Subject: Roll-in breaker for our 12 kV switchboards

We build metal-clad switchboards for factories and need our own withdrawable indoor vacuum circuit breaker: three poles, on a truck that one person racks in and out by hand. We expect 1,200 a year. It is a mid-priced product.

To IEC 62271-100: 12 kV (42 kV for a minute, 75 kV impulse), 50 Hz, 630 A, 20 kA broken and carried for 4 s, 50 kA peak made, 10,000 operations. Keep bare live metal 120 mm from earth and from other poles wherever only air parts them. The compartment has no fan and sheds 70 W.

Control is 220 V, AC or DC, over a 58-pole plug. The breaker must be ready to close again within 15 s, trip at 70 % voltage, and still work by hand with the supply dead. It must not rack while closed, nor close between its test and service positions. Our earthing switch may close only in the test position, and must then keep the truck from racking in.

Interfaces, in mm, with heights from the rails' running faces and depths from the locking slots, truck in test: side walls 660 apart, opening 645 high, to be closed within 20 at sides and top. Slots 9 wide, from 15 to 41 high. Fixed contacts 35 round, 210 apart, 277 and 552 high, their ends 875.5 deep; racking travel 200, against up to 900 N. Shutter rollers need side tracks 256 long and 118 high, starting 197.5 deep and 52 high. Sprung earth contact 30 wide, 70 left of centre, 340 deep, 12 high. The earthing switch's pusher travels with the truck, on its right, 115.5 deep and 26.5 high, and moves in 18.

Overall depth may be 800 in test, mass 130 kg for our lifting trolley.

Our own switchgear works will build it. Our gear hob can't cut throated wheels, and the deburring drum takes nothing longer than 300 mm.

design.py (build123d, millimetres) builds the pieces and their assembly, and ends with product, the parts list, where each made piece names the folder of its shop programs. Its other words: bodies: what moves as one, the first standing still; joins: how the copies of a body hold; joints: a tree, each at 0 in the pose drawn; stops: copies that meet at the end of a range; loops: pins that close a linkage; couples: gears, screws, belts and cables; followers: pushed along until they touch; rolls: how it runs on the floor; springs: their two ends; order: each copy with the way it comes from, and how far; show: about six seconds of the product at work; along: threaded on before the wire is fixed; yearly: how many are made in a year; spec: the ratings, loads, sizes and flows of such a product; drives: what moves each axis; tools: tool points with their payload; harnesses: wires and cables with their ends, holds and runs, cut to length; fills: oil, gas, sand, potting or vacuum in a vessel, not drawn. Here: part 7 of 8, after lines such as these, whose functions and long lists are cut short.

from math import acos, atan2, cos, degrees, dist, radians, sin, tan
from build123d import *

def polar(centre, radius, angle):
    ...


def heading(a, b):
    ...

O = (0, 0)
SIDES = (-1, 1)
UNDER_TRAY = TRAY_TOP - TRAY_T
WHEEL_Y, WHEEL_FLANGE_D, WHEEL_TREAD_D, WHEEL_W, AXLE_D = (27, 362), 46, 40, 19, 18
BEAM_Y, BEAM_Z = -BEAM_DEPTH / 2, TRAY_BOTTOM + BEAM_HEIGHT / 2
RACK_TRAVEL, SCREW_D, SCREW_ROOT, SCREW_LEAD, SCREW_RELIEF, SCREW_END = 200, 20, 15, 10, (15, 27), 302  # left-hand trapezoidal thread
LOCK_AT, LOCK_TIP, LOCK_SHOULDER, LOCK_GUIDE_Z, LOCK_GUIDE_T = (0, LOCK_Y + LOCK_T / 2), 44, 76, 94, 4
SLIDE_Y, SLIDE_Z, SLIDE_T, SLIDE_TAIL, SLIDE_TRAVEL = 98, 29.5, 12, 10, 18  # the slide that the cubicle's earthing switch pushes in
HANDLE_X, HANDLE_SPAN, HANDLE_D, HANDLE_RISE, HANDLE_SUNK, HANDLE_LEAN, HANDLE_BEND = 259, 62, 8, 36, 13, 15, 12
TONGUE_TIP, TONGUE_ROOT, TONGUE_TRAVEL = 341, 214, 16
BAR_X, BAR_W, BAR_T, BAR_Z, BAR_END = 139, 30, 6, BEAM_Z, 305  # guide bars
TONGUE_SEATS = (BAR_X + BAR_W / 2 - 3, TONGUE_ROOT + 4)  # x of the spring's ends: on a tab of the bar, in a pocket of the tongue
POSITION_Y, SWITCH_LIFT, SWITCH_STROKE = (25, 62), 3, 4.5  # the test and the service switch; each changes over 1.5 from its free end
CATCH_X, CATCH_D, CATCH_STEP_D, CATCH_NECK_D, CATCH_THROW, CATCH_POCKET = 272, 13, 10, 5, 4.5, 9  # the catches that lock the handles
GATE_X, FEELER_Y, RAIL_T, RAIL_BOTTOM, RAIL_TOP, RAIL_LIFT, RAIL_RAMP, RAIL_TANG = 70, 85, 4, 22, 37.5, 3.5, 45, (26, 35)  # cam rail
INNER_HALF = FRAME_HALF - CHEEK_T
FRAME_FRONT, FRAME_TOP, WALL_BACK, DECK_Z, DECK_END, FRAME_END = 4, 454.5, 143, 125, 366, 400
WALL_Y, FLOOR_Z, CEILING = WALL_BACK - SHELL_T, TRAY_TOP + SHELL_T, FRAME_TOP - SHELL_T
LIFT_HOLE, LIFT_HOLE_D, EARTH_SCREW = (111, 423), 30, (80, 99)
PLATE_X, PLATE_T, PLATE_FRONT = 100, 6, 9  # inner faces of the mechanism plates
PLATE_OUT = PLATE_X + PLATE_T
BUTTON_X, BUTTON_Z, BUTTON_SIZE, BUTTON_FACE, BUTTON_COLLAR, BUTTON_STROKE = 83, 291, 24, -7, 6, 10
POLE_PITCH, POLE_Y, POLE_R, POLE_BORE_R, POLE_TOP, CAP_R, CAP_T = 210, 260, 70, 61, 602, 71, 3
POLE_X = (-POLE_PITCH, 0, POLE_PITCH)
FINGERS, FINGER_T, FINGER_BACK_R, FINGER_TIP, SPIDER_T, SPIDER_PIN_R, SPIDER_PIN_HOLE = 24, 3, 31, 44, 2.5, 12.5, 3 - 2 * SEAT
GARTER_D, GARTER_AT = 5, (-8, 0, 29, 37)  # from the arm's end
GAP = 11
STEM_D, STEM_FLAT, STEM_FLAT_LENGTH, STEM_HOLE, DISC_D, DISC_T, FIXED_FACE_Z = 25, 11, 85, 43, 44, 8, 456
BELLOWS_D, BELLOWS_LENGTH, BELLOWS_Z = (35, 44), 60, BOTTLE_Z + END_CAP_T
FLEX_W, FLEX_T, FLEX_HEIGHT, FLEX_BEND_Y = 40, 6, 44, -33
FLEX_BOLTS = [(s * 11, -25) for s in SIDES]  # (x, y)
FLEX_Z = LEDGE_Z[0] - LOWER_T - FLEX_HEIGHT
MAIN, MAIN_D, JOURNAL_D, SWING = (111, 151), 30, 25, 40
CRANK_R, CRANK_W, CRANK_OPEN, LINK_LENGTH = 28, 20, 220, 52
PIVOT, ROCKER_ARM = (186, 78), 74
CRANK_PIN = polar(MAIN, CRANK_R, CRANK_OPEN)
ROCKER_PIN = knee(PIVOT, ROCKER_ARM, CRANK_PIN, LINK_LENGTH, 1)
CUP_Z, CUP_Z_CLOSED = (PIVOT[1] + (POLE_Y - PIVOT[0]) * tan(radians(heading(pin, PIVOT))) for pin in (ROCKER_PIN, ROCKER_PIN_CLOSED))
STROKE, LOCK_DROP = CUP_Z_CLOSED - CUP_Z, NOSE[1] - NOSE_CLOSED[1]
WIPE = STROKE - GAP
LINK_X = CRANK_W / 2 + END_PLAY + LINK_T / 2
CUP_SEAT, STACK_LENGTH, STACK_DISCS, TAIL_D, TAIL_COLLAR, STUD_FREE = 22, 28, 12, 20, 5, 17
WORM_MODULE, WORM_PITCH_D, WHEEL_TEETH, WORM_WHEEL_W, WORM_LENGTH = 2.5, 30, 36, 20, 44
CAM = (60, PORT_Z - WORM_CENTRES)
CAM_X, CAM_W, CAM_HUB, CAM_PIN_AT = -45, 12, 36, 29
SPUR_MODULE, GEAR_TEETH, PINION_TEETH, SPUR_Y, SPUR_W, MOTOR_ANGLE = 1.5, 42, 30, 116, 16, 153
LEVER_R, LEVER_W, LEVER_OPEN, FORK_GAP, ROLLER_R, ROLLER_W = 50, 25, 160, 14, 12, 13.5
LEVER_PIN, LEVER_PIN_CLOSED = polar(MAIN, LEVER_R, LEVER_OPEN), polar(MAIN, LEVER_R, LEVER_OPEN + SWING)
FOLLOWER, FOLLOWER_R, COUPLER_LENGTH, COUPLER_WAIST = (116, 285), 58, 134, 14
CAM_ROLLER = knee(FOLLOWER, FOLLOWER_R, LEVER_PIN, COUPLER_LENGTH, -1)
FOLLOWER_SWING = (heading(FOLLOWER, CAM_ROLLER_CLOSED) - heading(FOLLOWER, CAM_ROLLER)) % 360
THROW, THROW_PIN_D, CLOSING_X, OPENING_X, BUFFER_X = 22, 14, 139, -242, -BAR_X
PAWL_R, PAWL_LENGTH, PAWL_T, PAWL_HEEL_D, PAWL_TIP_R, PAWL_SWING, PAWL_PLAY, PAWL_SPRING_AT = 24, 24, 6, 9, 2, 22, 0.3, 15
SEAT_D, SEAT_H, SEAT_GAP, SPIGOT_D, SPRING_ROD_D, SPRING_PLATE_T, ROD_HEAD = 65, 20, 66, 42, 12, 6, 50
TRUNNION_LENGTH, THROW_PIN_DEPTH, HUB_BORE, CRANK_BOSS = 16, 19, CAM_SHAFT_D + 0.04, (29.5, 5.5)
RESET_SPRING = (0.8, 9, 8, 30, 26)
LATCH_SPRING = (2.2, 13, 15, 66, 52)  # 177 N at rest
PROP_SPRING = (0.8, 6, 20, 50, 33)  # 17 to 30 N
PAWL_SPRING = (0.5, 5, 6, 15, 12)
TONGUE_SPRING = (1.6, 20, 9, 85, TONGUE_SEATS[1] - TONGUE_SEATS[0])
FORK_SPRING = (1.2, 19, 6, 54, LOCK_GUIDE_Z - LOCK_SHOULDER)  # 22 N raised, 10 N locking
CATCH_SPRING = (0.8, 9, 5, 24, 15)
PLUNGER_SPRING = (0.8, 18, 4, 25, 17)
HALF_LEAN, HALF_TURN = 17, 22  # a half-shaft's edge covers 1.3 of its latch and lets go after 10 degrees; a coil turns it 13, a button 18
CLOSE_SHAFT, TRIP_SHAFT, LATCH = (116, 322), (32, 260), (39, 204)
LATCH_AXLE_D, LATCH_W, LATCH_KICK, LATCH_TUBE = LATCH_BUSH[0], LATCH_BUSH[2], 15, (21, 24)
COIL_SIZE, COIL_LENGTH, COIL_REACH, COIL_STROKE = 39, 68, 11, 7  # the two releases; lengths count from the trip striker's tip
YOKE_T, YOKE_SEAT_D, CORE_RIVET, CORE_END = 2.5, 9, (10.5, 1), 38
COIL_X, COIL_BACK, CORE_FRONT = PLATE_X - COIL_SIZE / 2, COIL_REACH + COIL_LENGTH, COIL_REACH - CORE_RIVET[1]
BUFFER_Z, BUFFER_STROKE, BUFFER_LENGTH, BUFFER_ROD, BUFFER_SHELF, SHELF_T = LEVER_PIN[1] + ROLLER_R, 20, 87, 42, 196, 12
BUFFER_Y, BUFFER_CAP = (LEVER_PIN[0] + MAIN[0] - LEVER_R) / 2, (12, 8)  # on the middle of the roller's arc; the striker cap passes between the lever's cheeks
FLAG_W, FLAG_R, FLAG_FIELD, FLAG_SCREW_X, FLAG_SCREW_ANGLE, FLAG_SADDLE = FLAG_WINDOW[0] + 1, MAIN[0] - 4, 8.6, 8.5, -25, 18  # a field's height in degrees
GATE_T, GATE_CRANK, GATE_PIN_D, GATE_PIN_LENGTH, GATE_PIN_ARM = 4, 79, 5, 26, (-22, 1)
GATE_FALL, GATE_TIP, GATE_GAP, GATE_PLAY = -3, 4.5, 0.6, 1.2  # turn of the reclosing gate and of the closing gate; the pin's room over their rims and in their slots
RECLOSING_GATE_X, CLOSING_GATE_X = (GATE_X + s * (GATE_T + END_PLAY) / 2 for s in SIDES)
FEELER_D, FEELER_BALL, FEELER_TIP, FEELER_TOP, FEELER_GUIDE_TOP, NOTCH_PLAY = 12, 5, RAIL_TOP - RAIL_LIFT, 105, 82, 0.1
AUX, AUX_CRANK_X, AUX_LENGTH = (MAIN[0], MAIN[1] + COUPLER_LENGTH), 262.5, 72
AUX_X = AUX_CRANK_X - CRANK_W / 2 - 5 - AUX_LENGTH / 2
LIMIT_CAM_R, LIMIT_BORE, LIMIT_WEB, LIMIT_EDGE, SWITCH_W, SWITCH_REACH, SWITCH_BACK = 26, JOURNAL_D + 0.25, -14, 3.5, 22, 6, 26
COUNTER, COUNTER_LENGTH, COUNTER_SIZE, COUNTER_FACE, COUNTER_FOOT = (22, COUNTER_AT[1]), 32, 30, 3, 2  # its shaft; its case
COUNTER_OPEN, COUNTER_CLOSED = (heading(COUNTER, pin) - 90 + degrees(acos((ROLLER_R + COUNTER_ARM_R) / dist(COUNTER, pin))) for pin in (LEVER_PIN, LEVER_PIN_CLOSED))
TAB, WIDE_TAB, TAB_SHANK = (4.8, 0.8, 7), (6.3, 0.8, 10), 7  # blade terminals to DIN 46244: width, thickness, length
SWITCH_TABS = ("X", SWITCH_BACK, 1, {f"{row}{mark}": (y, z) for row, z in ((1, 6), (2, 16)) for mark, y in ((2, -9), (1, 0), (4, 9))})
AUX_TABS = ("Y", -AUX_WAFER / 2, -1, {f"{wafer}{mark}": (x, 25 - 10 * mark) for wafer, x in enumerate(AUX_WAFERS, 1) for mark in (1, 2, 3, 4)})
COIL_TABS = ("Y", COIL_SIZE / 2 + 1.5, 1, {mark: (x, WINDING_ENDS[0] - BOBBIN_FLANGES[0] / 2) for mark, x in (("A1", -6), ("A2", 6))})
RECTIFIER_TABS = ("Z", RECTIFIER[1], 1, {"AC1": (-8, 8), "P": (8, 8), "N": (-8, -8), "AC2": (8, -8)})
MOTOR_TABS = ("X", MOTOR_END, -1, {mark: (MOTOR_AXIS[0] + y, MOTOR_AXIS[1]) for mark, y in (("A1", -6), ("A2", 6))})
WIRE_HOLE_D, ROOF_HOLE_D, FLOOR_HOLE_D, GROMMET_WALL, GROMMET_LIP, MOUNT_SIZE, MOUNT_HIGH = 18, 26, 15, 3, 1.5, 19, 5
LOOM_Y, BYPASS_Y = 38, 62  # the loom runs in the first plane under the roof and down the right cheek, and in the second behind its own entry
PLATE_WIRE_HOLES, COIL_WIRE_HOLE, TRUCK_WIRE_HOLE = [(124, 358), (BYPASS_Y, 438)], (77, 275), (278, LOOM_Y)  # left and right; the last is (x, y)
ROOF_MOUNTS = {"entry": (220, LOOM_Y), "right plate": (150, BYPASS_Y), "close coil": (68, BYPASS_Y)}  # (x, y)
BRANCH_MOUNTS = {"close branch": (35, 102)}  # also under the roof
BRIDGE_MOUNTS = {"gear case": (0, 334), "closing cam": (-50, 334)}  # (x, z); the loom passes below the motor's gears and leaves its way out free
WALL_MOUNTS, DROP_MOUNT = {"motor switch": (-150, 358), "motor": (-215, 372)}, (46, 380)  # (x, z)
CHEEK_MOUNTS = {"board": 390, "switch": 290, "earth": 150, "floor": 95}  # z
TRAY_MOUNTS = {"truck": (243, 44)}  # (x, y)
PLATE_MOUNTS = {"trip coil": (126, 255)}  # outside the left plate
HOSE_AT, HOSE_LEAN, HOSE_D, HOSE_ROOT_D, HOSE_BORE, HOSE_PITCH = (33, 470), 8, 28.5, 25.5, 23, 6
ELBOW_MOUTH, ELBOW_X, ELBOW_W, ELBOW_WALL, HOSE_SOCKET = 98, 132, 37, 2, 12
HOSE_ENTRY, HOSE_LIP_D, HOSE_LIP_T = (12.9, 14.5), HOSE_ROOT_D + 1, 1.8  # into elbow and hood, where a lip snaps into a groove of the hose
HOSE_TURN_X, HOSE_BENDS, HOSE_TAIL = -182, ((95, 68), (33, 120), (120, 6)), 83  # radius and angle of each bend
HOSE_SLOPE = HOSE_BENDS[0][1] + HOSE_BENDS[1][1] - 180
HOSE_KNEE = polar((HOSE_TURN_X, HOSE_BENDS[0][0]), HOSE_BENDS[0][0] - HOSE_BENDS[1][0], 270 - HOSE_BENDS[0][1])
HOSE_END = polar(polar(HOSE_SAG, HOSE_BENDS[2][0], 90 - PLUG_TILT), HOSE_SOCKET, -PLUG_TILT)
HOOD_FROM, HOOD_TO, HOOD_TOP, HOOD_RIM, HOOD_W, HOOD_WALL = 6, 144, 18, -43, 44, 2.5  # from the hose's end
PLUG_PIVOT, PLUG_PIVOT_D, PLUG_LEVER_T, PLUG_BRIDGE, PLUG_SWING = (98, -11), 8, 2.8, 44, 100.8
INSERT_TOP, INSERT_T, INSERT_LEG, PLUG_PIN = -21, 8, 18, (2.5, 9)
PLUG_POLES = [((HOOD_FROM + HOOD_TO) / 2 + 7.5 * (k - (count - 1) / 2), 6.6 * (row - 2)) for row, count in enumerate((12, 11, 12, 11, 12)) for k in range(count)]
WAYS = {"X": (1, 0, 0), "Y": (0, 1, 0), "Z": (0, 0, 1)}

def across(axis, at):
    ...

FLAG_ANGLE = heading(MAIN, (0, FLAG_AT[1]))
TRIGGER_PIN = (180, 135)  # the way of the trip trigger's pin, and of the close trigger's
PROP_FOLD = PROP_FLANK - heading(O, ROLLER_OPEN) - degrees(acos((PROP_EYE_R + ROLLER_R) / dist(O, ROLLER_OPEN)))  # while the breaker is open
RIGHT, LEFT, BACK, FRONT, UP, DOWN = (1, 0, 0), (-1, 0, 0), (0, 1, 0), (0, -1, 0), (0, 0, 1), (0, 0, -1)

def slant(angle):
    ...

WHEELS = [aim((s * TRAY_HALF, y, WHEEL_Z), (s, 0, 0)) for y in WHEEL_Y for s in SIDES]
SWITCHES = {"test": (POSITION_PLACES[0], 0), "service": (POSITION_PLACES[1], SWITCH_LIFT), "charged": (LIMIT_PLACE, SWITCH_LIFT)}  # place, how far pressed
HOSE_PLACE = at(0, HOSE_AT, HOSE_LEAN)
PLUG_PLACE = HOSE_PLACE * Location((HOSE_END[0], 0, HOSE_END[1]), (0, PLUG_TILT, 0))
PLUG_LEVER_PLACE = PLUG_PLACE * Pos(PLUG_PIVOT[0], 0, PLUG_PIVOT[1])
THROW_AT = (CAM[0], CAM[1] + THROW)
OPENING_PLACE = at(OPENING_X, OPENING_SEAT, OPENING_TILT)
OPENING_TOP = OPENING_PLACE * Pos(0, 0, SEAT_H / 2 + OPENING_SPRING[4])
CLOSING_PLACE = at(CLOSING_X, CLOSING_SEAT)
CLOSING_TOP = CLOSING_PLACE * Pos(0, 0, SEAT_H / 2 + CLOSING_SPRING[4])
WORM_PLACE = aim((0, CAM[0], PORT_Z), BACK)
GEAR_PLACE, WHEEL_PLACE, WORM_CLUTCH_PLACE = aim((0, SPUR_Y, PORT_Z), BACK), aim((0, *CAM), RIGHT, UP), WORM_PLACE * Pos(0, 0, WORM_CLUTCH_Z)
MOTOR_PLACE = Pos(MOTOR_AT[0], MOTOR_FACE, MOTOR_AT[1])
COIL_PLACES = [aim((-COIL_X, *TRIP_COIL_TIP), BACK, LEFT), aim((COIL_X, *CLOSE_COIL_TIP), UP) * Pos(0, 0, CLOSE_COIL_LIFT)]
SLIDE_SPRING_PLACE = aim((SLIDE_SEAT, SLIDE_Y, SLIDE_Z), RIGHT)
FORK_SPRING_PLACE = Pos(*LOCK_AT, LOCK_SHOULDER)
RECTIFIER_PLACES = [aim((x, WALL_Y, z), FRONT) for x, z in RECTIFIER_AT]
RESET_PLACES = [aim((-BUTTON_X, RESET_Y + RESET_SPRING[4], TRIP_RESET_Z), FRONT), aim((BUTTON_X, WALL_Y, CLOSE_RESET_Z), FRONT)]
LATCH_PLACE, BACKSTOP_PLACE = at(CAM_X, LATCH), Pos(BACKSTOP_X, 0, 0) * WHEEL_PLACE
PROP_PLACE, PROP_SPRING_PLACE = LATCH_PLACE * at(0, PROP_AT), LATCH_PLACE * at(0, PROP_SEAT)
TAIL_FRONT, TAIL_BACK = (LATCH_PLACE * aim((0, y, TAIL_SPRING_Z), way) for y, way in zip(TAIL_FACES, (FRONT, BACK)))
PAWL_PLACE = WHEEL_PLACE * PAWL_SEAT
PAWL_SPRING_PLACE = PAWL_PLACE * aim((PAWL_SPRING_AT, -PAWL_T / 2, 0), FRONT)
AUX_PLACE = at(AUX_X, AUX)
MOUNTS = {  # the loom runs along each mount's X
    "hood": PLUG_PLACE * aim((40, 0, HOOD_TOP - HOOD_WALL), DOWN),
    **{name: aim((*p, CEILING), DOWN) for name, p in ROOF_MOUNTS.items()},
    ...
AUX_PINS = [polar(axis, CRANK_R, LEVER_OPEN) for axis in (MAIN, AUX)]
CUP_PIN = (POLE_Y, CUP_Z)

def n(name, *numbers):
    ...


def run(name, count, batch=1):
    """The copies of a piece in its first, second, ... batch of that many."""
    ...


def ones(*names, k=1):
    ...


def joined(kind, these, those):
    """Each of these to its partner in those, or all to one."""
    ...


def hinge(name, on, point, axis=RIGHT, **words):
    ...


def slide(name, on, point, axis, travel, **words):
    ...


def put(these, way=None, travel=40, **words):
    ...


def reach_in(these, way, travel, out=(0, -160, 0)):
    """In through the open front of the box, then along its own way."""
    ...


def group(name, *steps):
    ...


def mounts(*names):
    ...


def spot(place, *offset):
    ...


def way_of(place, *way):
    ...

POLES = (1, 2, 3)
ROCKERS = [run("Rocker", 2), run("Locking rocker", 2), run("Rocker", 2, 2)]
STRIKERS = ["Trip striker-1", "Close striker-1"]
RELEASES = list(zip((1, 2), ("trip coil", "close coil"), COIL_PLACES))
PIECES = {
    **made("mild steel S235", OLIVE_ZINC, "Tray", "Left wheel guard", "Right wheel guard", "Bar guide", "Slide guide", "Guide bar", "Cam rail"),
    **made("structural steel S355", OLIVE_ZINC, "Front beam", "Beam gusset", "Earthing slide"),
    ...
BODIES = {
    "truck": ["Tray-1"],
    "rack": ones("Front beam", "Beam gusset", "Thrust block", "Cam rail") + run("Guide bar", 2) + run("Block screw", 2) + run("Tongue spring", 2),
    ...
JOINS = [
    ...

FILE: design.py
    *joined("glue", run("Coil wrap", 2), run("Coil winding", 2)),
    *joined("snap", run("Shaft cap", 2) + run("Dust plug", 2), 2 * run("Cheek", 2)),
    *joined("press", run("Lever pivot", 2), "Plug hood-1"),
    *joined("press", run("Standoff", 4) + run("Elbow standoff", 2) + run("Shield nut", 3) + run("Unit stud", 2) + run("Rectifier stud", 3), "Frame shell-1"),
    *joined("press", run("Cover standoff", 2) + run("Guide stud", 2), "Frame floor-1"),
    *joined("press", run("Strip spacer", 6), n("Cheek", 1, 1, 1, 2, 2, 2)),
    *joined("press", run("Bearing outer", 4), run("Bearing boss", 2) + run("Bearing housing", 2)),
    *joined("press", run("Flanged bush", 2) + run("Trip bush", 2), ones("Left plate", "Right plate") * 2),
    *joined("press", n("Bearing inner", 1, 2) + run("Lever dowel", 8), "Main shaft-1"),
    *joined("press", run("Cam dowel", 3) + ["Limit pin-1"], "Cam shaft-1"),
    *joined("press", run("Worm bearing inner", 2) + ["Motor clutch-1"], "Worm shaft-1"),
    *joined("press", ones("Sprag outer", "Motor clutch") + run("Case bush", 2), ones("Backstop arm", "Spur gear") + run("Gear case", 2)),
    *joined("press", run("Trunnion", 4), n("Spring seat", 1, 1, 2, 2)),
    *joined("press", run("Trigger pin", 2), ones("Trip half-shaft", "Close half-shaft")),
    *joined("snap", ones("Hose elbow", "Plug hood"), "Hose-1"),
    *joined("snap", ones("Roof grommet", "Floor grommet") + run("Plate grommet", 3), ones("Frame shell", "Frame floor", "Right plate", "Left plate", "Left plate")),
    *joined("glue", run("Tie mount", len(MOUNTS)), ["Plug lid-1"] + [copy for copy, places in (
        ("Frame shell-1", ROOF_MOUNTS | BRANCH_MOUNTS), ("Cheek-2", CHEEK_MOUNTS), ("Tray-1", TRAY_MOUNTS), ("Left plate-1", PLATE_MOUNTS),
        ("Pedestal bridge-1", BRIDGE_MOUNTS), ("Frame shell-1", [*WALL_MOUNTS, "drop"])) for _ in places]),
]

JOINTS = [
    slide("rack", "truck", (0, 0, BEAM_Z), FRONT, [0, RACK_TRAVEL]),
    hinge("racking screw", "rack", (0, BEAM_Y / 2, BEAM_Z), BACK, range=[0, 360 * RACK_TRAVEL / SCREW_LEAD]),
    *[slide(name, "rack", (s * HANDLE_X, BEAM_Y, BEAM_Z), (-s, 0, 0), [0, TONGUE_TRAVEL]) for s, name in zip(SIDES, ("left handle", "right handle"))],
    *[slide(f"{side} catch", f"{side} handle", (s * CATCH_X, -CATCH_POCKET, BEAM_Z), BACK, [0, CATCH_THROW]) for s, side in zip(SIDES, ("left", "right"))],
    slide("earthing slide", "truck", spot(SLIDE_SPRING_PLACE), LEFT, [0, SLIDE_TRAVEL]),
    *[hinge(f"wheel {k}", "truck", spot(p, 0, 0, WHEEL_W / 2)) for k, p in enumerate(WHEELS, 1)],
    *[slide(f"{name} switch", "truck", spot(p, SWITCH_REACH, 0, SWITCH_W / 2), way_of(p, *RIGHT), [-pressed, SWITCH_STROKE - pressed]) for name, (p, pressed) in SWITCHES.items()],
    hinge("plug lever", "truck", spot(PLUG_LEVER_PLACE), way_of(PLUG_PLACE, *FRONT), range=[0, PLUG_SWING], holds_by="hand"),
    *[slide(name, "truck", (s * BUTTON_X, 0, BUTTON_Z), BACK, [0, BUTTON_STROKE], holds_by="hand") for s, name in zip(SIDES, ("open button", "close button"))],
    *[slide(name, "truck", spot(p, 0, 0, CORE_END), way_of(p, *DOWN), [0, COIL_STROKE]) for _, name, p in RELEASES],
    hinge("trip shaft", "truck", (0, *TRIP_SHAFT), LEFT, range=[0, HALF_TURN]),
    hinge("close shaft", "truck", (BUTTON_X, *CLOSE_SHAFT), range=[0, HALF_TURN]),
    hinge("opening latch", "truck", spot(LATCH_PLACE), range=[-LATCH_KICK, 0], after={"open button": BUTTON_STROKE}),
    hinge("latch prop", "opening latch", spot(PROP_PLACE), range=[PROP_FOLD - 27, PROP_FOLD]),
    hinge("cam shaft", "truck", (0, *CAM), after={"close button": BUTTON_STROKE}),
    hinge("pawl", "cam shaft", spot(PAWL_PLACE), range=[-PAWL_SWING, 1]),
    hinge("worm wheel", "truck", spot(WHEEL_PLACE)),
    hinge("worm", "truck", spot(WORM_PLACE), BACK),
    hinge("motor", "truck", spot(MOTOR_PLACE), BACK),
    hinge("closing seat", "truck", spot(CLOSING_PLACE), range=[-7, 7]),
    slide("closing rod", "closing seat", spot(CLOSING_PLACE), DOWN, [0, 2 * THROW]),
    hinge("opening seat", "truck", spot(OPENING_PLACE), range=[-4, 4]),
    slide("opening rod", "opening seat", spot(OPENING_PLACE), way_of(OPENING_PLACE, *DOWN), [0, LEVER_PIN[1] - LEVER_PIN_CLOSED[1]]),
    hinge("cam follower", "truck", (CAM_X, *FOLLOWER), range=[0, FOLLOWER_SWING]),
    hinge("main shaft", "truck", (0, *MAIN), range=[0, SWING]),
    hinge("coupler", "main shaft", (CAM_X, *LEVER_PIN)),
    slide("buffer", "truck", (BUFFER_X, BUFFER_Y, BUFFER_Z), DOWN, [0, BUFFER_STROKE]),
    hinge("counter", "truck", (-PLATE_OUT - COUNTER_LENGTH, *COUNTER), range=[COUNTER_CLOSED - COUNTER_OPEN, 0]),
    slide("interlock", "truck", (*LOCK_AT, FLOOR_Z), DOWN, [0, LOCK_DROP]),
    slide("feeler", "truck", (GATE_X, FEELER_Y, FEELER_GUIDE_TOP), UP, [0, RAIL_LIFT]),
    hinge("closing gate", "truck", (CLOSING_GATE_X, *LATCH), range=[0, GATE_TIP]),
    hinge("reclosing gate", "truck", (RECLOSING_GATE_X, *LATCH), range=[GATE_FALL, 1]),
    hinge("auxiliary link", "main shaft", (AUX_CRANK_X + LINK_X, *AUX_PINS[0])),
    hinge("auxiliary switch", "truck", (AUX_X + AUX_LENGTH / 2, *AUX), range=[0, SWING]),
]

STOPS = [
    {"joint": "rack", "at": 0, "between": ones("Screw collar", "Racking nut")},
    {"joint": "rack", "at": RACK_TRAVEL, "between": ones("Stop collar", "Racking nut")},
    {"joint": "earthing slide", "at": 0, "between": ones("Earthing slide", "Slide guide")},
    {"joint": "opening latch", "at": 0, "between": ones("Opening latch", "Latch washer")},
    *[{"joint": name, "at": end, "between": [f"Handle-{k}", "Front beam-1"]} for k, name in ((1, "left handle"), (2, "right handle")) for end in (0, TONGUE_TRAVEL)],
    *[{"joint": name.lower(), "at": end, "between": [f"{name}-1", stop]} for k, name in ((1, "Open button"), (2, "Close button")) for end, stop in ((0, "Fascia-1"), (BUTTON_STROKE, f"Rod guide-{k}"))],
    *[{"joint": name, "at": end, "between": ones(*pair, k=k)} for k, name, _ in RELEASES for end, pair in ((0, ("Striker clip", "Coil core")), (COIL_STROKE, ("Coil plunger", "Coil yoke")))],
    *[{"joint": "plug lever", "at": end, "between": ones("Plug lever", "Plug lid")} for end in (0, PLUG_SWING)],
    {"joint": "main shaft", "at": 0, "between": ["Roller-3", "Buffer plunger-1"]},
    {"joint": "buffer", "at": 0, "between": ones("Buffer plunger", "Buffer body")},
]

LOOPS = [
    {"between": ["closing rod", "cam shaft"], "at": (CLOSING_X, *THROW_AT), "axis": RIGHT},
    {"between": ["coupler", "cam follower"], "at": (CAM_X, *CAM_ROLLER), "axis": RIGHT},
    {"between": ["opening rod", "main shaft"], "at": (OPENING_X, *LEVER_PIN), "axis": RIGHT},
    {"between": ["auxiliary link", "auxiliary switch"], "at": (AUX_CRANK_X + LINK_X, *AUX_PINS[1]), "axis": RIGHT},
]

FOLLOWERS = [
    {"joint": "cam follower", "between": ones("Roller", "Closing cam"), "toward": -1},
    {"joint": "latch prop", "between": ["Latch prop-1", "Roller-2", "Opening latch-1"], "toward": 1},
    {"joint": "pawl", "between": ones("Driving pawl", "Worm wheel") + run("Lifting pin", 2), "toward": 1},
    {"joint": "trip shaft", "between": ones("Trip trigger", "Trip rod", "Trip striker"), "toward": -1},
    {"joint": "close shaft", "between": ones("Close trigger", "Close rod", "Close striker"), "toward": -1},
    {"joint": "buffer", "between": ["Buffer plunger-1", "Roller-3"], "toward": 1},
    {"joint": "counter", "between": ["Counter lever-1", "Roller-3"], "toward": 1},
    {"joint": "interlock", "between": ["Locking fork-1"] + run("Locking rocker", 2), "toward": 1},
    {"joint": "feeler", "between": ones("Feeler", "Cam rail"), "toward": -1},
    {"joint": "closing gate", "between": ones("Closing gate", "Tappet bolt"), "toward": -1},
    {"joint": "reclosing gate", "between": ["Reclosing gate-1", "Pole crank-5"], "toward": -1},
    *[{"joint": name, "between": [f"Tongue catch-{k}", "Tray-1", "Front beam-1"], "toward": 1} for k, name in ((1, "left catch"), (2, "right catch"))],
    *[{"joint": f"{name} switch", "between": [f"Switch plunger-{k}", cam], "toward": -1} for k, (name, cam) in enumerate(zip(SWITCHES, ("Guide bar-2", "Guide bar-2", "Limit cam-1")), 1)],
]

SPRINGS = [
    {"copy": "Closing spring-1", "from": ["closing seat", spot(CLOSING_PLACE, 0, 0, SEAT_H / 2)], "to": ["closing rod", spot(CLOSING_TOP)]},
    {"copy": "Opening spring-1", "from": ["opening seat", spot(OPENING_PLACE, 0, 0, SEAT_H / 2)], "to": ["opening rod", spot(OPENING_TOP)]},
    *[{"copy": f"Tongue spring-{k}", "from": ["rack", (s * TONGUE_SEATS[0], BEAM_Y, BAR_Z)], "to": [name, (s * TONGUE_SEATS[1], BEAM_Y, BAR_Z)]} for k, s, name in ((1, -1, "left handle"), (2, 1, "right handle"))],
    *[{"copy": f"Catch spring-{k}", "from": [f"{side} catch", (s * CATCH_X, -CATCH_POCKET, BEAM_Z)], "to": [f"{side} handle", (s * CATCH_X, -CATCH_POCKET - CATCH_SPRING[4], BEAM_Z)]}
      for k, s, side in ((1, -1, "left"), (2, 1, "right"))],
    *[{"copy": copy, "from": [foot, spot(p)], "to": [head, spot(p, 0, 0, sizes[4])]} for copy, sizes, p, foot, head in (
        ("Reset spring-1", RESET_SPRING, RESET_PLACES[0], "truck", "trip shaft"), ("Reset spring-2", RESET_SPRING, RESET_PLACES[1], "truck", "close shaft"),
        ("Latch spring-1", LATCH_SPRING, TAIL_BACK, "opening latch", "truck"), ("Prop spring-1", PROP_SPRING, PROP_SPRING_PLACE, "latch prop", "opening latch"),
        ("Pawl spring-1", PAWL_SPRING, PAWL_SPRING_PLACE, "pawl", "cam shaft"), ("Tongue spring-3", TONGUE_SPRING, SLIDE_SPRING_PLACE, "truck", "earthing slide"),
        ("Fork spring-1", FORK_SPRING, FORK_SPRING_PLACE, "interlock", "truck"))],
    *[{"copy": f"Plunger spring-{k}", "from": ["truck", spot(p, 0, 0, COIL_BACK)], "to": [name, spot(p, 0, 0, COIL_BACK + PLUNGER_SPRING[4])]} for k, name, p in RELEASES],
]

POLE_STEPS, ARM_STEPS = [], []
for k, x in zip(POLES, POLE_X):
    link, rocker, cup, contact = f"link {k}", f"rocker {k}", f"pole {k}", f"contact {k}"
    one = lambda name: f"{name}-{k}"
    moving_disc, fixed_disc = ones("Moving disc", "Contact disc", k=k)
    caps, screens, ceramics, shields = (run(name, 2, k) for name in ("End cap", "End shield", "Ceramic", "Vapour shield"))
    envelope = [caps[0], screens[0], ceramics[0], *shields, ceramics[1], screens[1], caps[1], one("Fixed stem")]
    BODIES |= {
        link: run("Pole link", 2, k),
        rocker: ROCKERS[k - 1] + [one("Link spacer")] + ones("Rocker pin", "Rocker clip", k=2 * k - 1),
        cup: [one("Spring cup"), one("Contact spring")] + ones("Rocker pin", "Rocker clip", k=2 * k),
        contact: ones("Moving stem", "Stem bush", "Bellows shield", "Pull rod", "Rod stud", "Stud washer", "Stud nut", "Rod tail", "Wipe nut", k=k) + [moving_disc],
    }
    JOINS += [
        *joined("braze", envelope[:-1], envelope[1:]),
        *joined("braze", [fixed_disc, moving_disc] + ones("Stem bush", "Bellows shield", "Bellows", k=k), [one("Fixed stem")] + 3 * [one("Moving stem")] + caps[:1]),
        *joined("overmould", run("Cast-in insert", 8, k), one("Pole tube")),
        *joined("overmould", ones("Rod stud", "Rod tail", k=k), one("Pull rod")),
        *joined("press", [one("Pole cap")] + run("Arm sleeve", 2, k), [one("Pole tube")] + run("Contact arm", 2, k)),
        *joined("press", run("Spider pin", 2, k) * 2, run("Contact arm", 2, k) + run("Tulip spider", 2, k)),
    ]
    JOINTS += [
        hinge(link, "main shaft", (x, *CRANK_PIN)),
        hinge(rocker, "truck", (x, *PIVOT), range=[0, 12]),
        slide(cup, "truck", (x, *CUP_PIN), UP, [0, STROKE]),
        slide(contact, cup, (x, *CUP_PIN), UP, [-WIPE, 0]),
    ]
    LOOPS += [{"between": [link, rocker], "at": (x, *ROCKER_PIN), "axis": RIGHT},
              {"between": [rocker, cup], "at": (x, *CUP_PIN), "axis": RIGHT, "type": "slot", "along": slant(heading(ROCKER_PIN, PIVOT))}]
    STOPS += [{"joint": contact, "at": 0, "between": ones("Wipe nut", "Spring cup", k=k)}]
    FOLLOWERS += [{"joint": contact, "between": [moving_disc, fixed_disc], "toward": 1}]
    SPRINGS += [{"copy": one("Contact spring"), "from": [cup, (x, POLE_Y, CUP_Z + CUP_SEAT)], "to": [contact, (x, POLE_Y, CUP_Z + CUP_SEAT + STACK_LENGTH)]},
                {"copy": one("Bellows"), "from": ["truck", (x, POLE_Y, BELLOWS_Z)], "to": [contact, (x, POLE_Y, BELLOWS_Z + BELLOWS_LENGTH)]},
                {"copy": one("Flexible link"), "from": ["truck", (x, POLE_Y + FLEX_BOLTS[0][1], FLEX_Z + FLEX_HEIGHT)], "to": [contact, (x, POLE_Y - 10, FLEX_Z)]}]
    POLE_STEPS += [
        group(f"interrupter {k}", put(caps[0]), *[put(c, UP, 170) for c in (*ones("Bellows", "Bellows shield", "Moving stem", k=k), moving_disc, *envelope[1:-2])],
              group(f"fixed end {k}", put(one("Fixed stem")), put(caps[1], DOWN, 90), put(fixed_disc, DOWN)), put(f"@fixed end {k}", UP, 90), put(one("Stem bush"), DOWN)),
        group(f"pull rod {k}", put(one("Pull rod")), *[put(c, UP, 50) for c in ones("Rod stud", "Stud nut", "Stud washer", k=k)], put(one("Rod tail"), DOWN)),
        group(f"pole unit {k}", put(one("Pole tube")), put(run("Cast-in insert", 8, k)[:6], DOWN, 250), put(run("Cast-in insert", 8, k)[6:], UP, 100),
              group(f"lower terminal {k}", put(one("Lower terminal")), put(one("Stem guide"), UP), put(one("Flexible link"), DOWN, 90),
                    *[put(run(name, 2, k), path=[(0, 0, -19), (0, 30, 0)]) for name in ("Link washer", "Link bolt")]),
              put(f"@lower terminal {k}", DOWN, 270), put(run("Lower screw", 2, k), DOWN), put(f"@interrupter {k}", UP, 330), put(one("Upper terminal"), UP, 80),
              put(run("Upper washer", 2, k) + [one("Stem washer")], UP), put(run("Upper screw", 2, k), UP), put(f"@pull rod {k}", DOWN, 220), put(one("Stem bolt"), UP, 50), put(one("Pole cap"), UP)),
        put(f"@pole unit {k}", UP, 90), put(run("Foot bolt", 4, k), DOWN, 20), put(one("Contact spring"), DOWN, 80), put(one("Spring cup"), DOWN, 50), put(one("Wipe nut"), DOWN),
    ]
    for arm in (2 * k - 1, 2 * k):
        ARM_STEPS += [
            put(f"Arm stud-{arm}", BACK, 130),
            group(f"arm {arm}", put(f"Contact arm-{arm}"), put(f"Spider pin-{arm}", BACK), put(f"Tulip spider-{arm}", BACK), put(f"Tulip ring-{arm}", BACK),
                  *[put(finger, way_of(Rot(0, 360 * i / FINGERS, 0), *UP), 15) for i, finger in enumerate(run("Tulip finger", FINGERS, arm))],
                  put(run("Garter spring", len(GARTER_AT), arm), in_place="wound"), put(f"Arm sleeve-{arm}", FRONT, 380)),
            put(f"@arm {arm}", BACK, 350), put(f"Arm washer-{arm}", BACK, 60), put(f"Arm nut-{arm}", BACK, 60),
        ]


def release(k, name, place):
    along = lambda way: way_of(place, *way)
    return group(f"{name} unit", put(f"Coil yoke-{k}"),
                 group(f"spool {k}", put(f"Coil bobbin-{k}"), put(run("Coil terminal", 2, k), along(BACK)), put(f"Coil winding-{k}", in_place="wound"), put(f"Coil wrap-{k}", in_place="wound")),
                 put(f"@spool {k}", along(LEFT)), put(f"Coil core-{k}", along(UP), 80), put(f"Plunger spring-{k}", along(UP)),
                 group(f"armature {k}", put(f"Coil plunger-{k}"), put(STRIKERS[k - 1], along(DOWN))), put(f"@armature {k}", along(UP), 100), put(f"Striker clip-{k}", along(LEFT)))


def bushed(piece, bush, way=RIGHT):
    """The group goes by the piece's name."""
    return group(piece, put(piece), put(bush, way))


ORDER = [
    *[release(*unit) for unit in RELEASES], *[bushed(f"Roller-{k}", f"Needle bearing-{k}") for k in (1, 2, 3)],
    group("latch unit", put("Opening latch-1"), put("Latch bush-1", RIGHT), put("Prop spring-1", DOWN), put("Latch prop-1", DOWN), put("Prop pin-1", LEFT), put("Prop clip-1", FRONT)),
    group("floor", put("Frame floor-1"), put(run("Guide stud", 2), DOWN), put(run("Cover standoff", 2), FRONT), put(["Spring lug-3", "Feeler guide-1"], UP)),

    group("frame", put("Frame shell-1"), put(run("Standoff", 4) + run("Unit stud", 2) + run("Rectifier stud", 3), BACK), put(run("Elbow standoff", 2), UP), put(run("Shield nut", 3), DOWN),
          put(run("Deck rib", 6), DOWN, 80), put(ones("Left plate", "Right plate") + run("Spring lug", 2), FRONT, 150), put(ones("Buffer shelf", "Pedestal bridge"), FRONT, 150),
          put(run("Pedestal", 2), FRONT, 150), put("@floor", DOWN, 100),
          *[step for k, out, into in ((1, LEFT, RIGHT), (2, RIGHT, LEFT)) for step in (group(f"cheek {k}", put(f"Cheek-{k}"), put(run("Strip spacer", 3, k) + run("Channel nut", 2, k) + ones("Bearing boss", "Hook pocket", k=k), into)), put(f"@cheek {k}", out))]),
    put("@frame"),
    put("Control board-1", FRONT, 150), put(run("Board screw", 4), FRONT, 150),
    *[put(run(name, 3), FRONT, 150) for name in ("Rectifier", "Rectifier washer", "Rectifier nut")],
    put("Roof grommet-1", UP), reach_in("Floor grommet-1", UP, 30), reach_in("Plate grommet-1", RIGHT, 15), reach_in(n("Plate grommet", 2, 3), LEFT, 15),
    reach_in(mounts(*CHEEK_MOUNTS, *PLATE_MOUNTS), LEFT, 5), put(mounts(*BRIDGE_MOUNTS, *WALL_MOUNTS, "drop"), FRONT, 150),
    reach_in(ones("Flanged bush", "Trip bush"), RIGHT, 15), reach_in(ones("Flanged bush", "Trip bush", k=2), LEFT, 15),
    put("Earth washer-1", LEFT), put("Earth washer-2", RIGHT), put("Earth screw-1", LEFT), put("Earth screw-2", RIGHT), reach_in("Earth nut-1", RIGHT, 15), reach_in("Earth nut-2", LEFT, 15),
    group("feeler unit", put("Tappet bolt-1"), put("Tappet nut-1", DOWN), put("Feeler-1", DOWN)), reach_in("@feeler unit", UP, 52),
    # main shaft
    *[step for k in POLES for step in (
        group(f"crank {k}", put(f"Pole crank-{k}"), put(run("Pole link", 2, k), DOWN), put(f"Crank pin-{k}", LEFT), put(f"Crank clip-{k}", DOWN, 20)), put(f"@crank {k}", FRONT, 150))],
    reach_in(n("Pole crank", 4, 5) + run("Drive lever", 3), UP, 10), put("Main shaft-1", LEFT, 610),
    reach_in(run("Lever dowel", 3), slant(CRANK_OPEN - 90), 48), reach_in(n("Lever dowel", 4, 6, 8), slant(LEVER_OPEN + 90), 47), reach_in("Lever dowel-5", slant(GATE_CRANK + 90), 47),
    put("Lever dowel-7", path=[(0, *polar(O, 47, LEVER_OPEN + 90)), (-25, 0, 0), (0, -120, 0)]),
    reach_in(ones("Buffer body", "Buffer plunger"), UP, 30), reach_in("Buffer nut-1", UP, 70),
    put(ones("Bearing inner", "Bearing outer"), LEFT), put(ones("Bearing inner", "Bearing outer", k=2), RIGHT),
    put("Shaft circlip-1", LEFT), put("Shaft circlip-2", RIGHT), put("Shaft cap-1", LEFT), put("Shaft cap-2", RIGHT),
    group("opening strut", put("Opening eye-1"), *[put(c, UP, 230) for c in ("Opening rod-1", "Spring seat-2", "Opening spring-1", "Spring plate-2", "Spring nut-1", "Spring nut-2")]),
    put("@opening strut", FRONT, 110), put("@Roller-3", FRONT, 90), reach_in(n("Fork pin", 1, 2), LEFT, 30), put(n("Fork clip", 1, 2), FRONT, 80),
    reach_in("Trunnion-3", LEFT, TRUNNION_LENGTH + 0.5), reach_in("Trunnion-4", RIGHT, TRUNNION_LENGTH + 0.5),
    # charging gear
    put("Reset spring-2", FRONT, 150),
    group("close trigger", put("Close trigger-1"), put("Gate pin-1", LEFT, 30)), put("@close trigger", FRONT, 150),
    reach_in("Close half-shaft-1", RIGHT, 85), put(n("Spindle clip", 4, 5), FRONT, 130),
    reach_in("Trigger pin-2", slant(TRIGGER_PIN[1]), 28),
    reach_in("@trip coil unit", RIGHT, 14), reach_in("@close coil unit", LEFT, 14),
    *[step for name in ("Coil washer", "Coil screw") for step in (put(run(name, 2), path=[(-12, 0, 0), (0, 0, 10), (0, -160, 0)]), reach_in(run(name, 2, 2), RIGHT, 11))],
    reach_in(mounts(*ROOF_MOUNTS, *BRANCH_MOUNTS), DOWN, 5),
    group("worm unit", put("Worm shaft-1"), put(ones("Worm bearing inner", "Worm bearing outer"), FRONT, 50), put(ones("Worm bearing inner", "Worm bearing outer", k=2), BACK, 50),
          group("spur unit", put("Motor clutch-1"), put("Gear key-2", DOWN), put("Spur gear-1", FRONT)),
          put("Worm clip-1", LEFT), put("Gear key-1", DOWN), put("@spur unit", BACK), put("Worm clip-2", LEFT)),
    group("wheel unit", put("Pawl carrier-1"), put("Pawl spring-1", way_of(PAWL_SPRING_PLACE, *DOWN)), put("Driving pawl-1", LEFT), put("Worm wheel-1", LEFT)),
    group("charging gear", put("Cam shaft-1"), put("Shaft key-1", FRONT), put("@wheel unit", RIGHT, 150), put("@worm unit", UP, 50),
          put("Gear case-1", LEFT, 160), put("Gear case-2", RIGHT, 140), put(ones("Case bush", "Lifting pin"), LEFT, 150), put(ones("Case bush", "Lifting pin", k=2), RIGHT, 130),
          put(run("Case screw", 3), RIGHT), put(run("Case nut", 3), LEFT, 12),
          group("latch wheel", put("Closing latch-1"), put("Charge flag-1", LEFT), put(run("Charge flag screw", 2), LEFT), put(run("Charge flag nut", 2), RIGHT)),
          put("Closing cam-1", LEFT, 125), put("@latch wheel", RIGHT, 110), put("Cam dowel-1", FRONT, 70), put("Cam dowel-2", DOWN, 70), put("Shaft circlip-5", RIGHT)),
    put("@charging gear", turn={"at": (-PLATE_X - PLATE_T / 2, *CAM), "axis": DOWN, "angle": 40}, path=[(*polar(O, 75, -40), 0), (0, -120, 0)]),
    put("Case stay-1", FRONT), reach_in("Stay bolt-1", RIGHT, 22), reach_in("Case screw-4", LEFT, 27),
    group("crank unit", put("Spring crank-1"), put("Throw pin-1", RIGHT)),
    *[bushed(f"Bearing housing-{k}", ones("Bearing inner", "Bearing outer", k=k + 2), way) for k, way in ((1, LEFT), (2, RIGHT))],
    *[reach_in(these, way, travel) for k, way, travel, outer in ((1, LEFT, 66, "Limit cam-1"), (2, RIGHT, 42, "@crank unit"))
      for these in (f"@Bearing housing-{k}", run("Housing screw", 2, k), outer)],
    put(["Cam dowel-3", "Limit pin-1", "Clutch key-1"], FRONT, 80), reach_in(ones("Switch case", "Switch plunger", k=3), LEFT, 52), reach_in(n("Switch screw", 5, 6), LEFT, 56),
    group("backstop", put(ones("Sprag inner", "Sprag outer")), put("Clutch key-2", FRONT), put("Backstop arm-1", LEFT)),
    reach_in("Shaft circlip-4", LEFT, 24), reach_in("@backstop", LEFT, 22), reach_in("Shaft circlip-3", LEFT, 8),
    reach_in("Anchor bolt-1", RIGHT, 67), reach_in("Anchor sleeve-1", LEFT, 61), reach_in("Anchor nut-1", LEFT, 16),
    # cam follower, latches and releases
    group("follower unit", put("Cam follower-1"), put("@Roller-1", FRONT), put(n("Coupler", 1, 2), FRONT), put("Roller pin-1", RIGHT), put("Roller clip-1", FRONT)),
    reach_in("@follower unit", DOWN, 30), reach_in("Follower axle-1", LEFT, 88), put(run("Spindle clip", 3), path=[(0, -22, 0), (0, 0, -20), (0, -120, 0)]),
    put("@Roller-2", FRONT, 90), reach_in("Roller pin-2", RIGHT, 40), put("Roller clip-2", FRONT, 80),
    put(ones("Spring post", "Latch post"), FRONT, 150), put(run("Wall bolt", 2), BACK), put(ones("Reset spring", "Latch spring"), FRONT, 100),
    *[put(c, path=[(0, -13, 0), (0, -5, -5.5), (0, -100, 0)]) for c in ones("Closing gate", "Reclosing gate")],
    put("Trip trigger-1", FRONT, 70), put("Trip half-shaft-1", RIGHT, 420), put(n("Spindle clip", 6, 7) + ["Trigger pin-1"], FRONT, 60),
    put("@latch unit", FRONT, 80), put(ones("Short spacer", "Long spacer", "Axle collar"), FRONT, 60), put("Latch axle-1", RIGHT, 420),
    put(ones("Axle pin", "Latch washer"), FRONT, 60), put("Latch nut-1", FRONT), reach_in("Axle pin-2", RIGHT, 35),
    put(run("Rod guide", 2), FRONT, 50), reach_in(n("Guide screw", 1, 2), LEFT, 11), reach_in(n("Guide screw", 3, 4), RIGHT, 11),
    group("closing strut", put("Closing eye-1"), put("Rod bush-1", RIGHT), put("Closing rod-1", DOWN), put("Spring plate-1", DOWN, 210), put("Closing spring-1", DOWN, 200),
          put("Spring seat-1", DOWN, 50), put("Strut nut-1", DOWN)),
    put("@closing strut", turn={"at": (CLOSING_X, *THROW_AT), "axis": LEFT, "angle": 18}, path=[(20, 0, 0), (0, -110, 0)]), put("Throw clip-1", FRONT, 80),
    reach_in("Trunnion-1", LEFT, TRUNNION_LENGTH + 1), reach_in("Trunnion-2", RIGHT, TRUNNION_LENGTH + 1),
    group("motor unit", put("Motor bracket-1"), put(ones("Motor case", "Motor shaft"), FRONT), put(run("Motor screw", 3), BACK), put("Motor pinion-1", BACK)),
    put("@motor unit", path=[(-8, 0, 4), (-19, 0, 0), (0, -160, 0)]), put(run("Motor bolt", 2), path=[(-105, 0, 0), (0, -160, 0)]),
    # control gear
    put(ones("Counter", "Counter lever"), path=[(0, -10, 0), (-22, 0, 0), (0, -80, 0)]), reach_in(run("Counter screw", 2), LEFT, 10),
    group("auxiliary unit", put(ones("Auxiliary switch", "Auxiliary rotor")), put("Coupler-3", RIGHT), put("Fork pin-4", RIGHT), put("Fork clip-4", FRONT, 30)),
    put("@auxiliary unit", FRONT, 150), put(run("Unit nut", 2), FRONT, 150), reach_in("Fork pin-3", LEFT, 29.2), put("Fork clip-3", FRONT, 100),
    put("Position flag-1", FRONT, 110), put("Flag screw-1", slant(FLAG_ANGLE - FLAG_SCREW_ANGLE), 120),
    # poles
    *POLE_STEPS,
    put(run("Link spacer", 3), FRONT, 130), put(run("Rocker", 4), path=[(0, -40, 0), (0, 0, 20), (0, -250, 0)]),
    put("Fork guide-1", path=[(0, 0, 14), (0, -30, 0), (0, 0, 8), (0, -120, 0)]), reach_in(run("Guide nut", 2), UP, 20), reach_in("Fork spring-1", RIGHT, 30), put("Locking fork-1", DOWN, 80),
    put(run("Locking rocker", 2), path=[(0, 12, 0), (0, 0, -12), (0, 48, 0), (0, 0, -60)]),
    reach_in("Rocker pin-1", LEFT, 48), reach_in("Rocker pin-3", LEFT, 57), reach_in("Rocker pin-5", RIGHT, 48),
    reach_in(n("Rocker pin", 2, 4) + run("Pivot pin", 3), LEFT, 56.5, (0, 0, -60)), reach_in("Rocker pin-6", RIGHT, 56.5, (0, 0, -60)),
    put(n("Rocker clip", 1, 3, 5), FRONT, 130), put(n("Rocker clip", 2, 4) + run("Pivot clip", 3), path=[(0, -14, 0), (8, 0, 0), (0, 0, -60)]),
    put("Rocker clip-6", path=[(0, -14, 0), (-8, 0, 0), (0, 0, -60)]),
    *ARM_STEPS,
    # truck
    *[group(name, put(f"{name}-1"), put(f"Catch spring-{k}", BACK), put(f"Tongue catch-{k}", BACK), put(f"Tongue rod-{k}", inward))
      for k, name, inward in ((1, "Left tongue", RIGHT), (2, "Right tongue", LEFT))],
    group("beam", put("Front beam-1"), put("Beam gusset-1", DOWN), put("Thrust block-1", LEFT, 340), put(run("Guide bar", 2) + ["Cam rail-1"], BACK), put(run("Block screw", 2), FRONT),
          put("Tongue spring-1", LEFT, 160), put("Tongue spring-2", RIGHT, 160), put("@Left tongue", LEFT, 300), put("@Right tongue", RIGHT, 300),
          put("Screw collar-1", UP), put("Racking nut-1", UP), put("Racking screw-1", FRONT, 340, lead=-SCREW_LEAD, at=(0, 0, BEAM_Z)),
          put("Collar pin-1", RIGHT), put("Stop collar-1", BACK, 60), put("Stop pin-1", RIGHT)),
    group("chassis", put("Tray-1"), put(ones("Left wheel guard", "Right wheel guard"), UP), put(run("Bar guide", 2) + ["Slide guide-1"], DOWN),
          put("Tongue spring-3", DOWN), reach_in("Earthing slide-1", LEFT, 130, (0, 0, -40)), reach_in("Slide pin-1", BACK, 25, (0, 0, -40)),
          *[step for k, p in enumerate(WHEELS, 1) for step in (group(f"wheel {k}", put(f"Wheel-{k}"), *[put(c, way_of(p, *UP)) for c in ones("Wheel bush", "Wheel axle", k=k)]), put(f"@wheel {k}", DOWN, 50),
                                                              put(f"Spring washer-{k}", way_of(p, *DOWN)), put(f"Axle bolt-{k}", way_of(p, *DOWN)))],
          put("@beam", FRONT, 315), put(run("Nut screw", 4), UP),
          *[put(ones("Switch case", "Switch plunger", k=k), DOWN) for k in (1, 2)], put(run("Switch screw", 4) + mounts(*TRAY_MOUNTS), DOWN)),
    put("@chassis", DOWN), reach_in(run("Frame bolt", 2), UP, 45), put(n("Frame bolt", 3, 4), UP, 100), put(run("Frame nut", 4), DOWN),
    put("Earthing shoe-1", DOWN), reach_in("Shoe bolt-1", UP, 55), put("Shoe bolt-2", UP, 100), put(run("Shoe washer", 2), DOWN), put(run("Shoe nut", 2), DOWN),
    put("Left channel-1", LEFT), put("Right channel-1", RIGHT), put(n("Channel bolt", 1, 2), LEFT), put(n("Channel bolt", 3, 4), RIGHT),
    # covers and plug
    group("screen", put("Shield-1"), put(ones("Left strip", "Right strip"), FRONT)),
    put("@screen", UP, 420), put(run("Shield screw", 3), UP), put(run("Strip screw", 3), LEFT), put(run("Strip screw", 3, 2), RIGHT),
    group("plug", put("Plug hood-1"), put("Plug lid-1", way_of(PLUG_PLACE, *UP)), put(mounts("hood"), way_of(PLUG_PLACE, *DOWN), 70),
          put("Plug insert-1", way_of(PLUG_PLACE, *DOWN)), put(run("Insert screw", 4), way_of(PLUG_PLACE, *DOWN)), put("Plug lever-1", way_of(PLUG_PLACE, *UP), 80),
          put("Lever pivot-1", way_of(PLUG_PLACE, *FRONT)), put("Lever pivot-2", way_of(PLUG_PLACE, *BACK)), put("Hose-1", way_of(PLUG_PLACE, *LEFT), 28), put("Hose elbow-1", RIGHT, 28)),
    put("@plug", UP), put(run("Elbow screw", 2), UP),
    *[step for name, rod in (("Open button", "Trip rod"), ("Close button", "Close rod")) for step in (group(name, put(f"{name}-1"), put(f"{rod}-1", BACK)), put(f"@{name}", FRONT, 110))],
    group("cover", put("Fascia-1"), put(run("Flag pane", 3), BACK), put("Front cover-1", BACK), put(run("Fascia screw", 4), BACK)),
    put("@cover", FRONT, 60), put(run("Cover washer", 2), FRONT), put(run("Cover screw", 2), FRONT), put(run("Handle", 2), slant(90 + HANDLE_LEAN)), put(run("Handle screw", 4), slant(HANDLE_LEAN - 90)),
    put("Dust plug-1", LEFT), put("Dust plug-2", RIGHT),
]


def receptacles(copy, place, axis, root, way, places, blade=TAB):
    """Push-on ends for the blades of a unit."""
    pins = {mark: spot(place * across(axis, root).location, *p) for mark, p in places.items()}
    return {"on": copy, "by": f"spade {blade[0]}", "at": [sum(v) / len(pins) for v in zip(*pins.values())], "out": way_of(place, *(way * v for v in WAYS[axis])), "pins": pins}


def chain(net, colour, amps, *pins):
    return [[net, a, b, f"0.75 mm2 {colour}", amps] for a, b in zip(pins, pins[1:])]


# Three supplies of 220 V DC or AC come from the cubicle's fuses through the plug, each to a rectifier and on to the board:
#   poles 25 and 35: charging motor, 0.5 A for 9.4 s, through fuse and motor switch; also the charged signal
#   poles 4 and 14: closing coil, 0.74 A for 60 ms, through the anti-pumping relay and the auxiliary, position and motor switches
#   poles 31 and 30: trip coil, 0.74 A for 60 ms, through the auxiliary switch
# Contacts 1-2 are closed while a plunger is free or the breaker is open; 1-4 and 3-4 otherwise.
WIRES = [
    *[wire for k, (net, poles, amps) in enumerate((("MOTOR", (25, 35), 0.5), ("CLOSE", (4, 14), 0.75), ("TRIP", (31, 30), 0.75)), 1) for line, pole, mark, sign in zip((1, 2), poles, "PN", "+-")
      for wire in chain(f"{net}_IN{line}", "black", amps, f"plug.{pole}", f"V{k}.AC{line}") + chain(net + sign, "red" if sign == "+" else "blue", amps, f"V{k}.{mark}", f"J1.{2 * k - 2 + line}")],
    *chain("PE", "green-yellow", 0, "plug.58", "earth screw.1"),
    # The motor runs until the spring is charged; a diode on the board takes its current over as the switch opens.
    *chain("FUSED+", "red", 0.5, "J2.1", "charged.11"), *chain("RUN", "grey", 0.5, "charged.14", "motor.A1", "J2.2"), *chain("MOTOR-", "blue", 0.5, "motor.A2", "J2.3"),
    *chain("CHARGED", "white", 0.1, "charged.12", "plug.24"),
    # The closing coil is fed when the breaker is open, at an end of its travel, and charged.
    *chain("CLOSE", "grey", 0.75, "J2.7", "auxiliary.11"), *chain("OPEN", "grey", 0.75, "auxiliary.12", "service.11", "test.11"),
    *chain("PLACED", "grey", 0.75, "test.12", "service.12", "charged.21"), *chain("READY", "grey", 0.75, "charged.22", "close.A1", "J2.4"), *chain("CLOSE-", "blue", 0.75, "close.A2", "J2.8"),
    # Once it has closed, the anti-pumping relay holds the coil off for as long as the command stands.
    *chain("CLOSE+", "red", 0.1, "J2.5", "auxiliary.13"), *chain("PUMP", "grey", 0.1, "auxiliary.14", "J2.6"),
    # The trip coil is fed while it is closed. Each coil has a freewheel diode on the board, behind its switches.
    *chain("TRIP+", "red", 0.75, "J2.9", "auxiliary.23"), *chain("TRIP", "grey", 0.75, "J2.11", "auxiliary.24", "trip.A1"), *chain("TRIP-", "blue", 0.75, "trip.A2", "J2.10"),
    # Free contacts for the cubicle
    *[wire for pole, pin in enumerate([f"auxiliary.{wafer}{mark}" for wafer in (4, 5) for mark in (1, 2, 3, 4)] + ["test.21", "test.22", "service.21", "service.22"], 41)
      for wire in chain(f"X{pole}", "white", 0.1, pin, f"plug.{pole}")],
]

HOSE_WAY = [spot(HOSE_PLACE, x, 0, z) for x, z in (
    HOSE_END, *[polar(HOSE_KNEE, HOSE_BENDS[1][0], 90 - HOSE_SLOPE + k * HOSE_BENDS[1][1] / 4) for k in range(5)],
    *[polar((HOSE_TURN_X, HOSE_BENDS[0][0]), HOSE_BENDS[0][0], 270 - k * HOSE_BENDS[0][1] / 3) for k in (2, 1, 0)], (ELBOW_MOUTH + HOSE_ENTRY[0], 0))]

ON_THE_BENCH = {"after": mounts("hood")[0]}  # the plug is wired while its hood is open
LOOM = {
    "name": "Control loom", "after": "Elbow screw-2",
    "ends": {
        "plug": {"on": "Plug insert-1", "by": "solder", **ON_THE_BENCH, "at": spot(PLUG_PLACE, (HOOD_FROM + HOOD_TO) / 2, 0, INSERT_TOP), "out": way_of(PLUG_PLACE, *UP),
                 "pins": {str(k): spot(PLUG_PLACE, *p, INSERT_TOP) for k, p in enumerate(PLUG_POLES, 1)}},
        **{ref: {"board": "Control board-1", "ref": ref, "fitted_in_place": True} for ref in ("J1", "J2")},
        "earth screw": {"on": "Earth screw-2", "by": "ring M6", "at": (INNER_HALF, *EARTH_SCREW), "out": FRONT, "row": LEFT},
        "motor": receptacles("Motor case-1", MOTOR_PLACE, *MOTOR_TABS),
        **{f"V{k}": receptacles(f"Rectifier-{k}", place, *RECTIFIER_TABS, WIDE_TAB) for k, place in enumerate(RECTIFIER_PLACES, 1)},
        "auxiliary": receptacles("Auxiliary switch-1", AUX_PLACE, *AUX_TABS),
        **{name: receptacles(f"Coil bobbin-{k}", place, *COIL_TABS) for k, (name, place) in enumerate(zip(("trip", "close"), COIL_PLACES), 1)},
        **{name: receptacles(f"Switch case-{k}", place, *SWITCH_TABS) for k, (name, (place, _)) in enumerate(SWITCHES.items(), 1)},
    },
    "holds": {f"{name} tie": {"tie": mounts(name)[0], "at": spot(place, 0, 0, MOUNT_HIGH + 5), "along": way_of(place, *RIGHT), **(ON_THE_BENCH if name == "hood" else {})}
              for name, place in MOUNTS.items()},
    "runs": [
        ["plug", 55, "hood tie"],
        {"in": "Hose-1", "via": ["hood tie", 745, *HOSE_WAY, (ELBOW_X, HOSE_AT[0], FRAME_TOP), (ELBOW_X + 20, LOOM_Y, CEILING - 18), "entry tie"]},
        {"cover": "ties", "via": [
            "entry tie", 100, "board tie", 102, "switch tie", 142, "earth tie",
            57, "floor tie", 135, (*TRUCK_WIRE_HOLE, FLOOR_Z + 5), (*TRUCK_WIRE_HOLE, UNDER_TRAY - 8), "truck tie"]},
        {"cover": "ties", "via": [
            "entry tie", 112, "right plate tie", 90, (PLATE_X, *PLATE_WIRE_HOLES[1]), "close coil tie", 60, "close branch tie", 85, (44, 130, 425), "drop tie", 75, (24, 126, 350), "gear case tie",
            51, "closing cam tie", 115, (-PLATE_X, *PLATE_WIRE_HOLES[0]), "motor switch tie", 140, (-165, 128, 325), "trip coil tie"]},
        ["right plate tie", 72, "V1"], ["right plate tie", 78, "V2"], ["entry tie", 105, "V3"], ["entry tie", 145, "J1"], ["board tie", 95, "J2"],
        ["switch tie", 105, "auxiliary"], ["earth tie", 70, "earth screw"],
        ["truck tie", 100, "service"], ["truck tie", 125, "test"], ["motor switch tie", 70, "motor tie", 85, "motor"], ["motor switch tie", 68, "charged"],
        ["close branch tie", 120, (50, 128, 420), "close"], ["trip coil tie", 125, (-PLATE_OUT - 12, *COIL_WIRE_HOLE), (6 - PLATE_X, *COIL_WIRE_HOLE), "trip"],
    ],
    "wires": WIRES,
}

product = {
    "name": "Withdrawable indoor vacuum circuit breaker 12 kV 630 A",
    "yearly": 1200,
    "pieces": PIECES, "bodies": BODIES, "joins": JOINS, "joints": JOINTS, "stops": STOPS, "loops": LOOPS, "followers": FOLLOWERS, "springs": SPRINGS, "order": ORDER,
    "harnesses": [LOOM],
    "couples": [
        {"follows": "rack", "drive": "racking screw", "ratio": SCREW_LEAD / 360, "between": ones("Racking nut", "Racking screw"), "left": True},
        {"follows": "worm", "drive": "worm wheel", "ratio": WHEEL_TEETH, "between": ones("Worm shaft", "Worm wheel")},
        {"follows": "motor", "drive": "worm", "ratio": -GEAR_TEETH / PINION_TEETH, "between": ones("Motor pinion", "Spur gear")},
    ],
    "drives": [
        {"joint": "worm wheel", "by": ones("Motor case", "Motor shaft"), "rated": 65, "peak": 120, "speed": 20, "brake": False},  # 3 N m x 50.4 x 0.43; through the pawl it charges in 9.3 to 11.5 s
        *[{"joint": name, "by": ones("Coil winding", "Coil plunger", k=k), "rated": 30, "peak": 58, "speed": 800, "brake": False} for k, name, _ in RELEASES],
    ],
    "tools": [{"on": f"Moving disc-{k}", "at": (x, POLE_Y, FIXED_FACE_Z - GAP), "payload_kg": 0} for k, x in zip(POLES, POLE_X)],
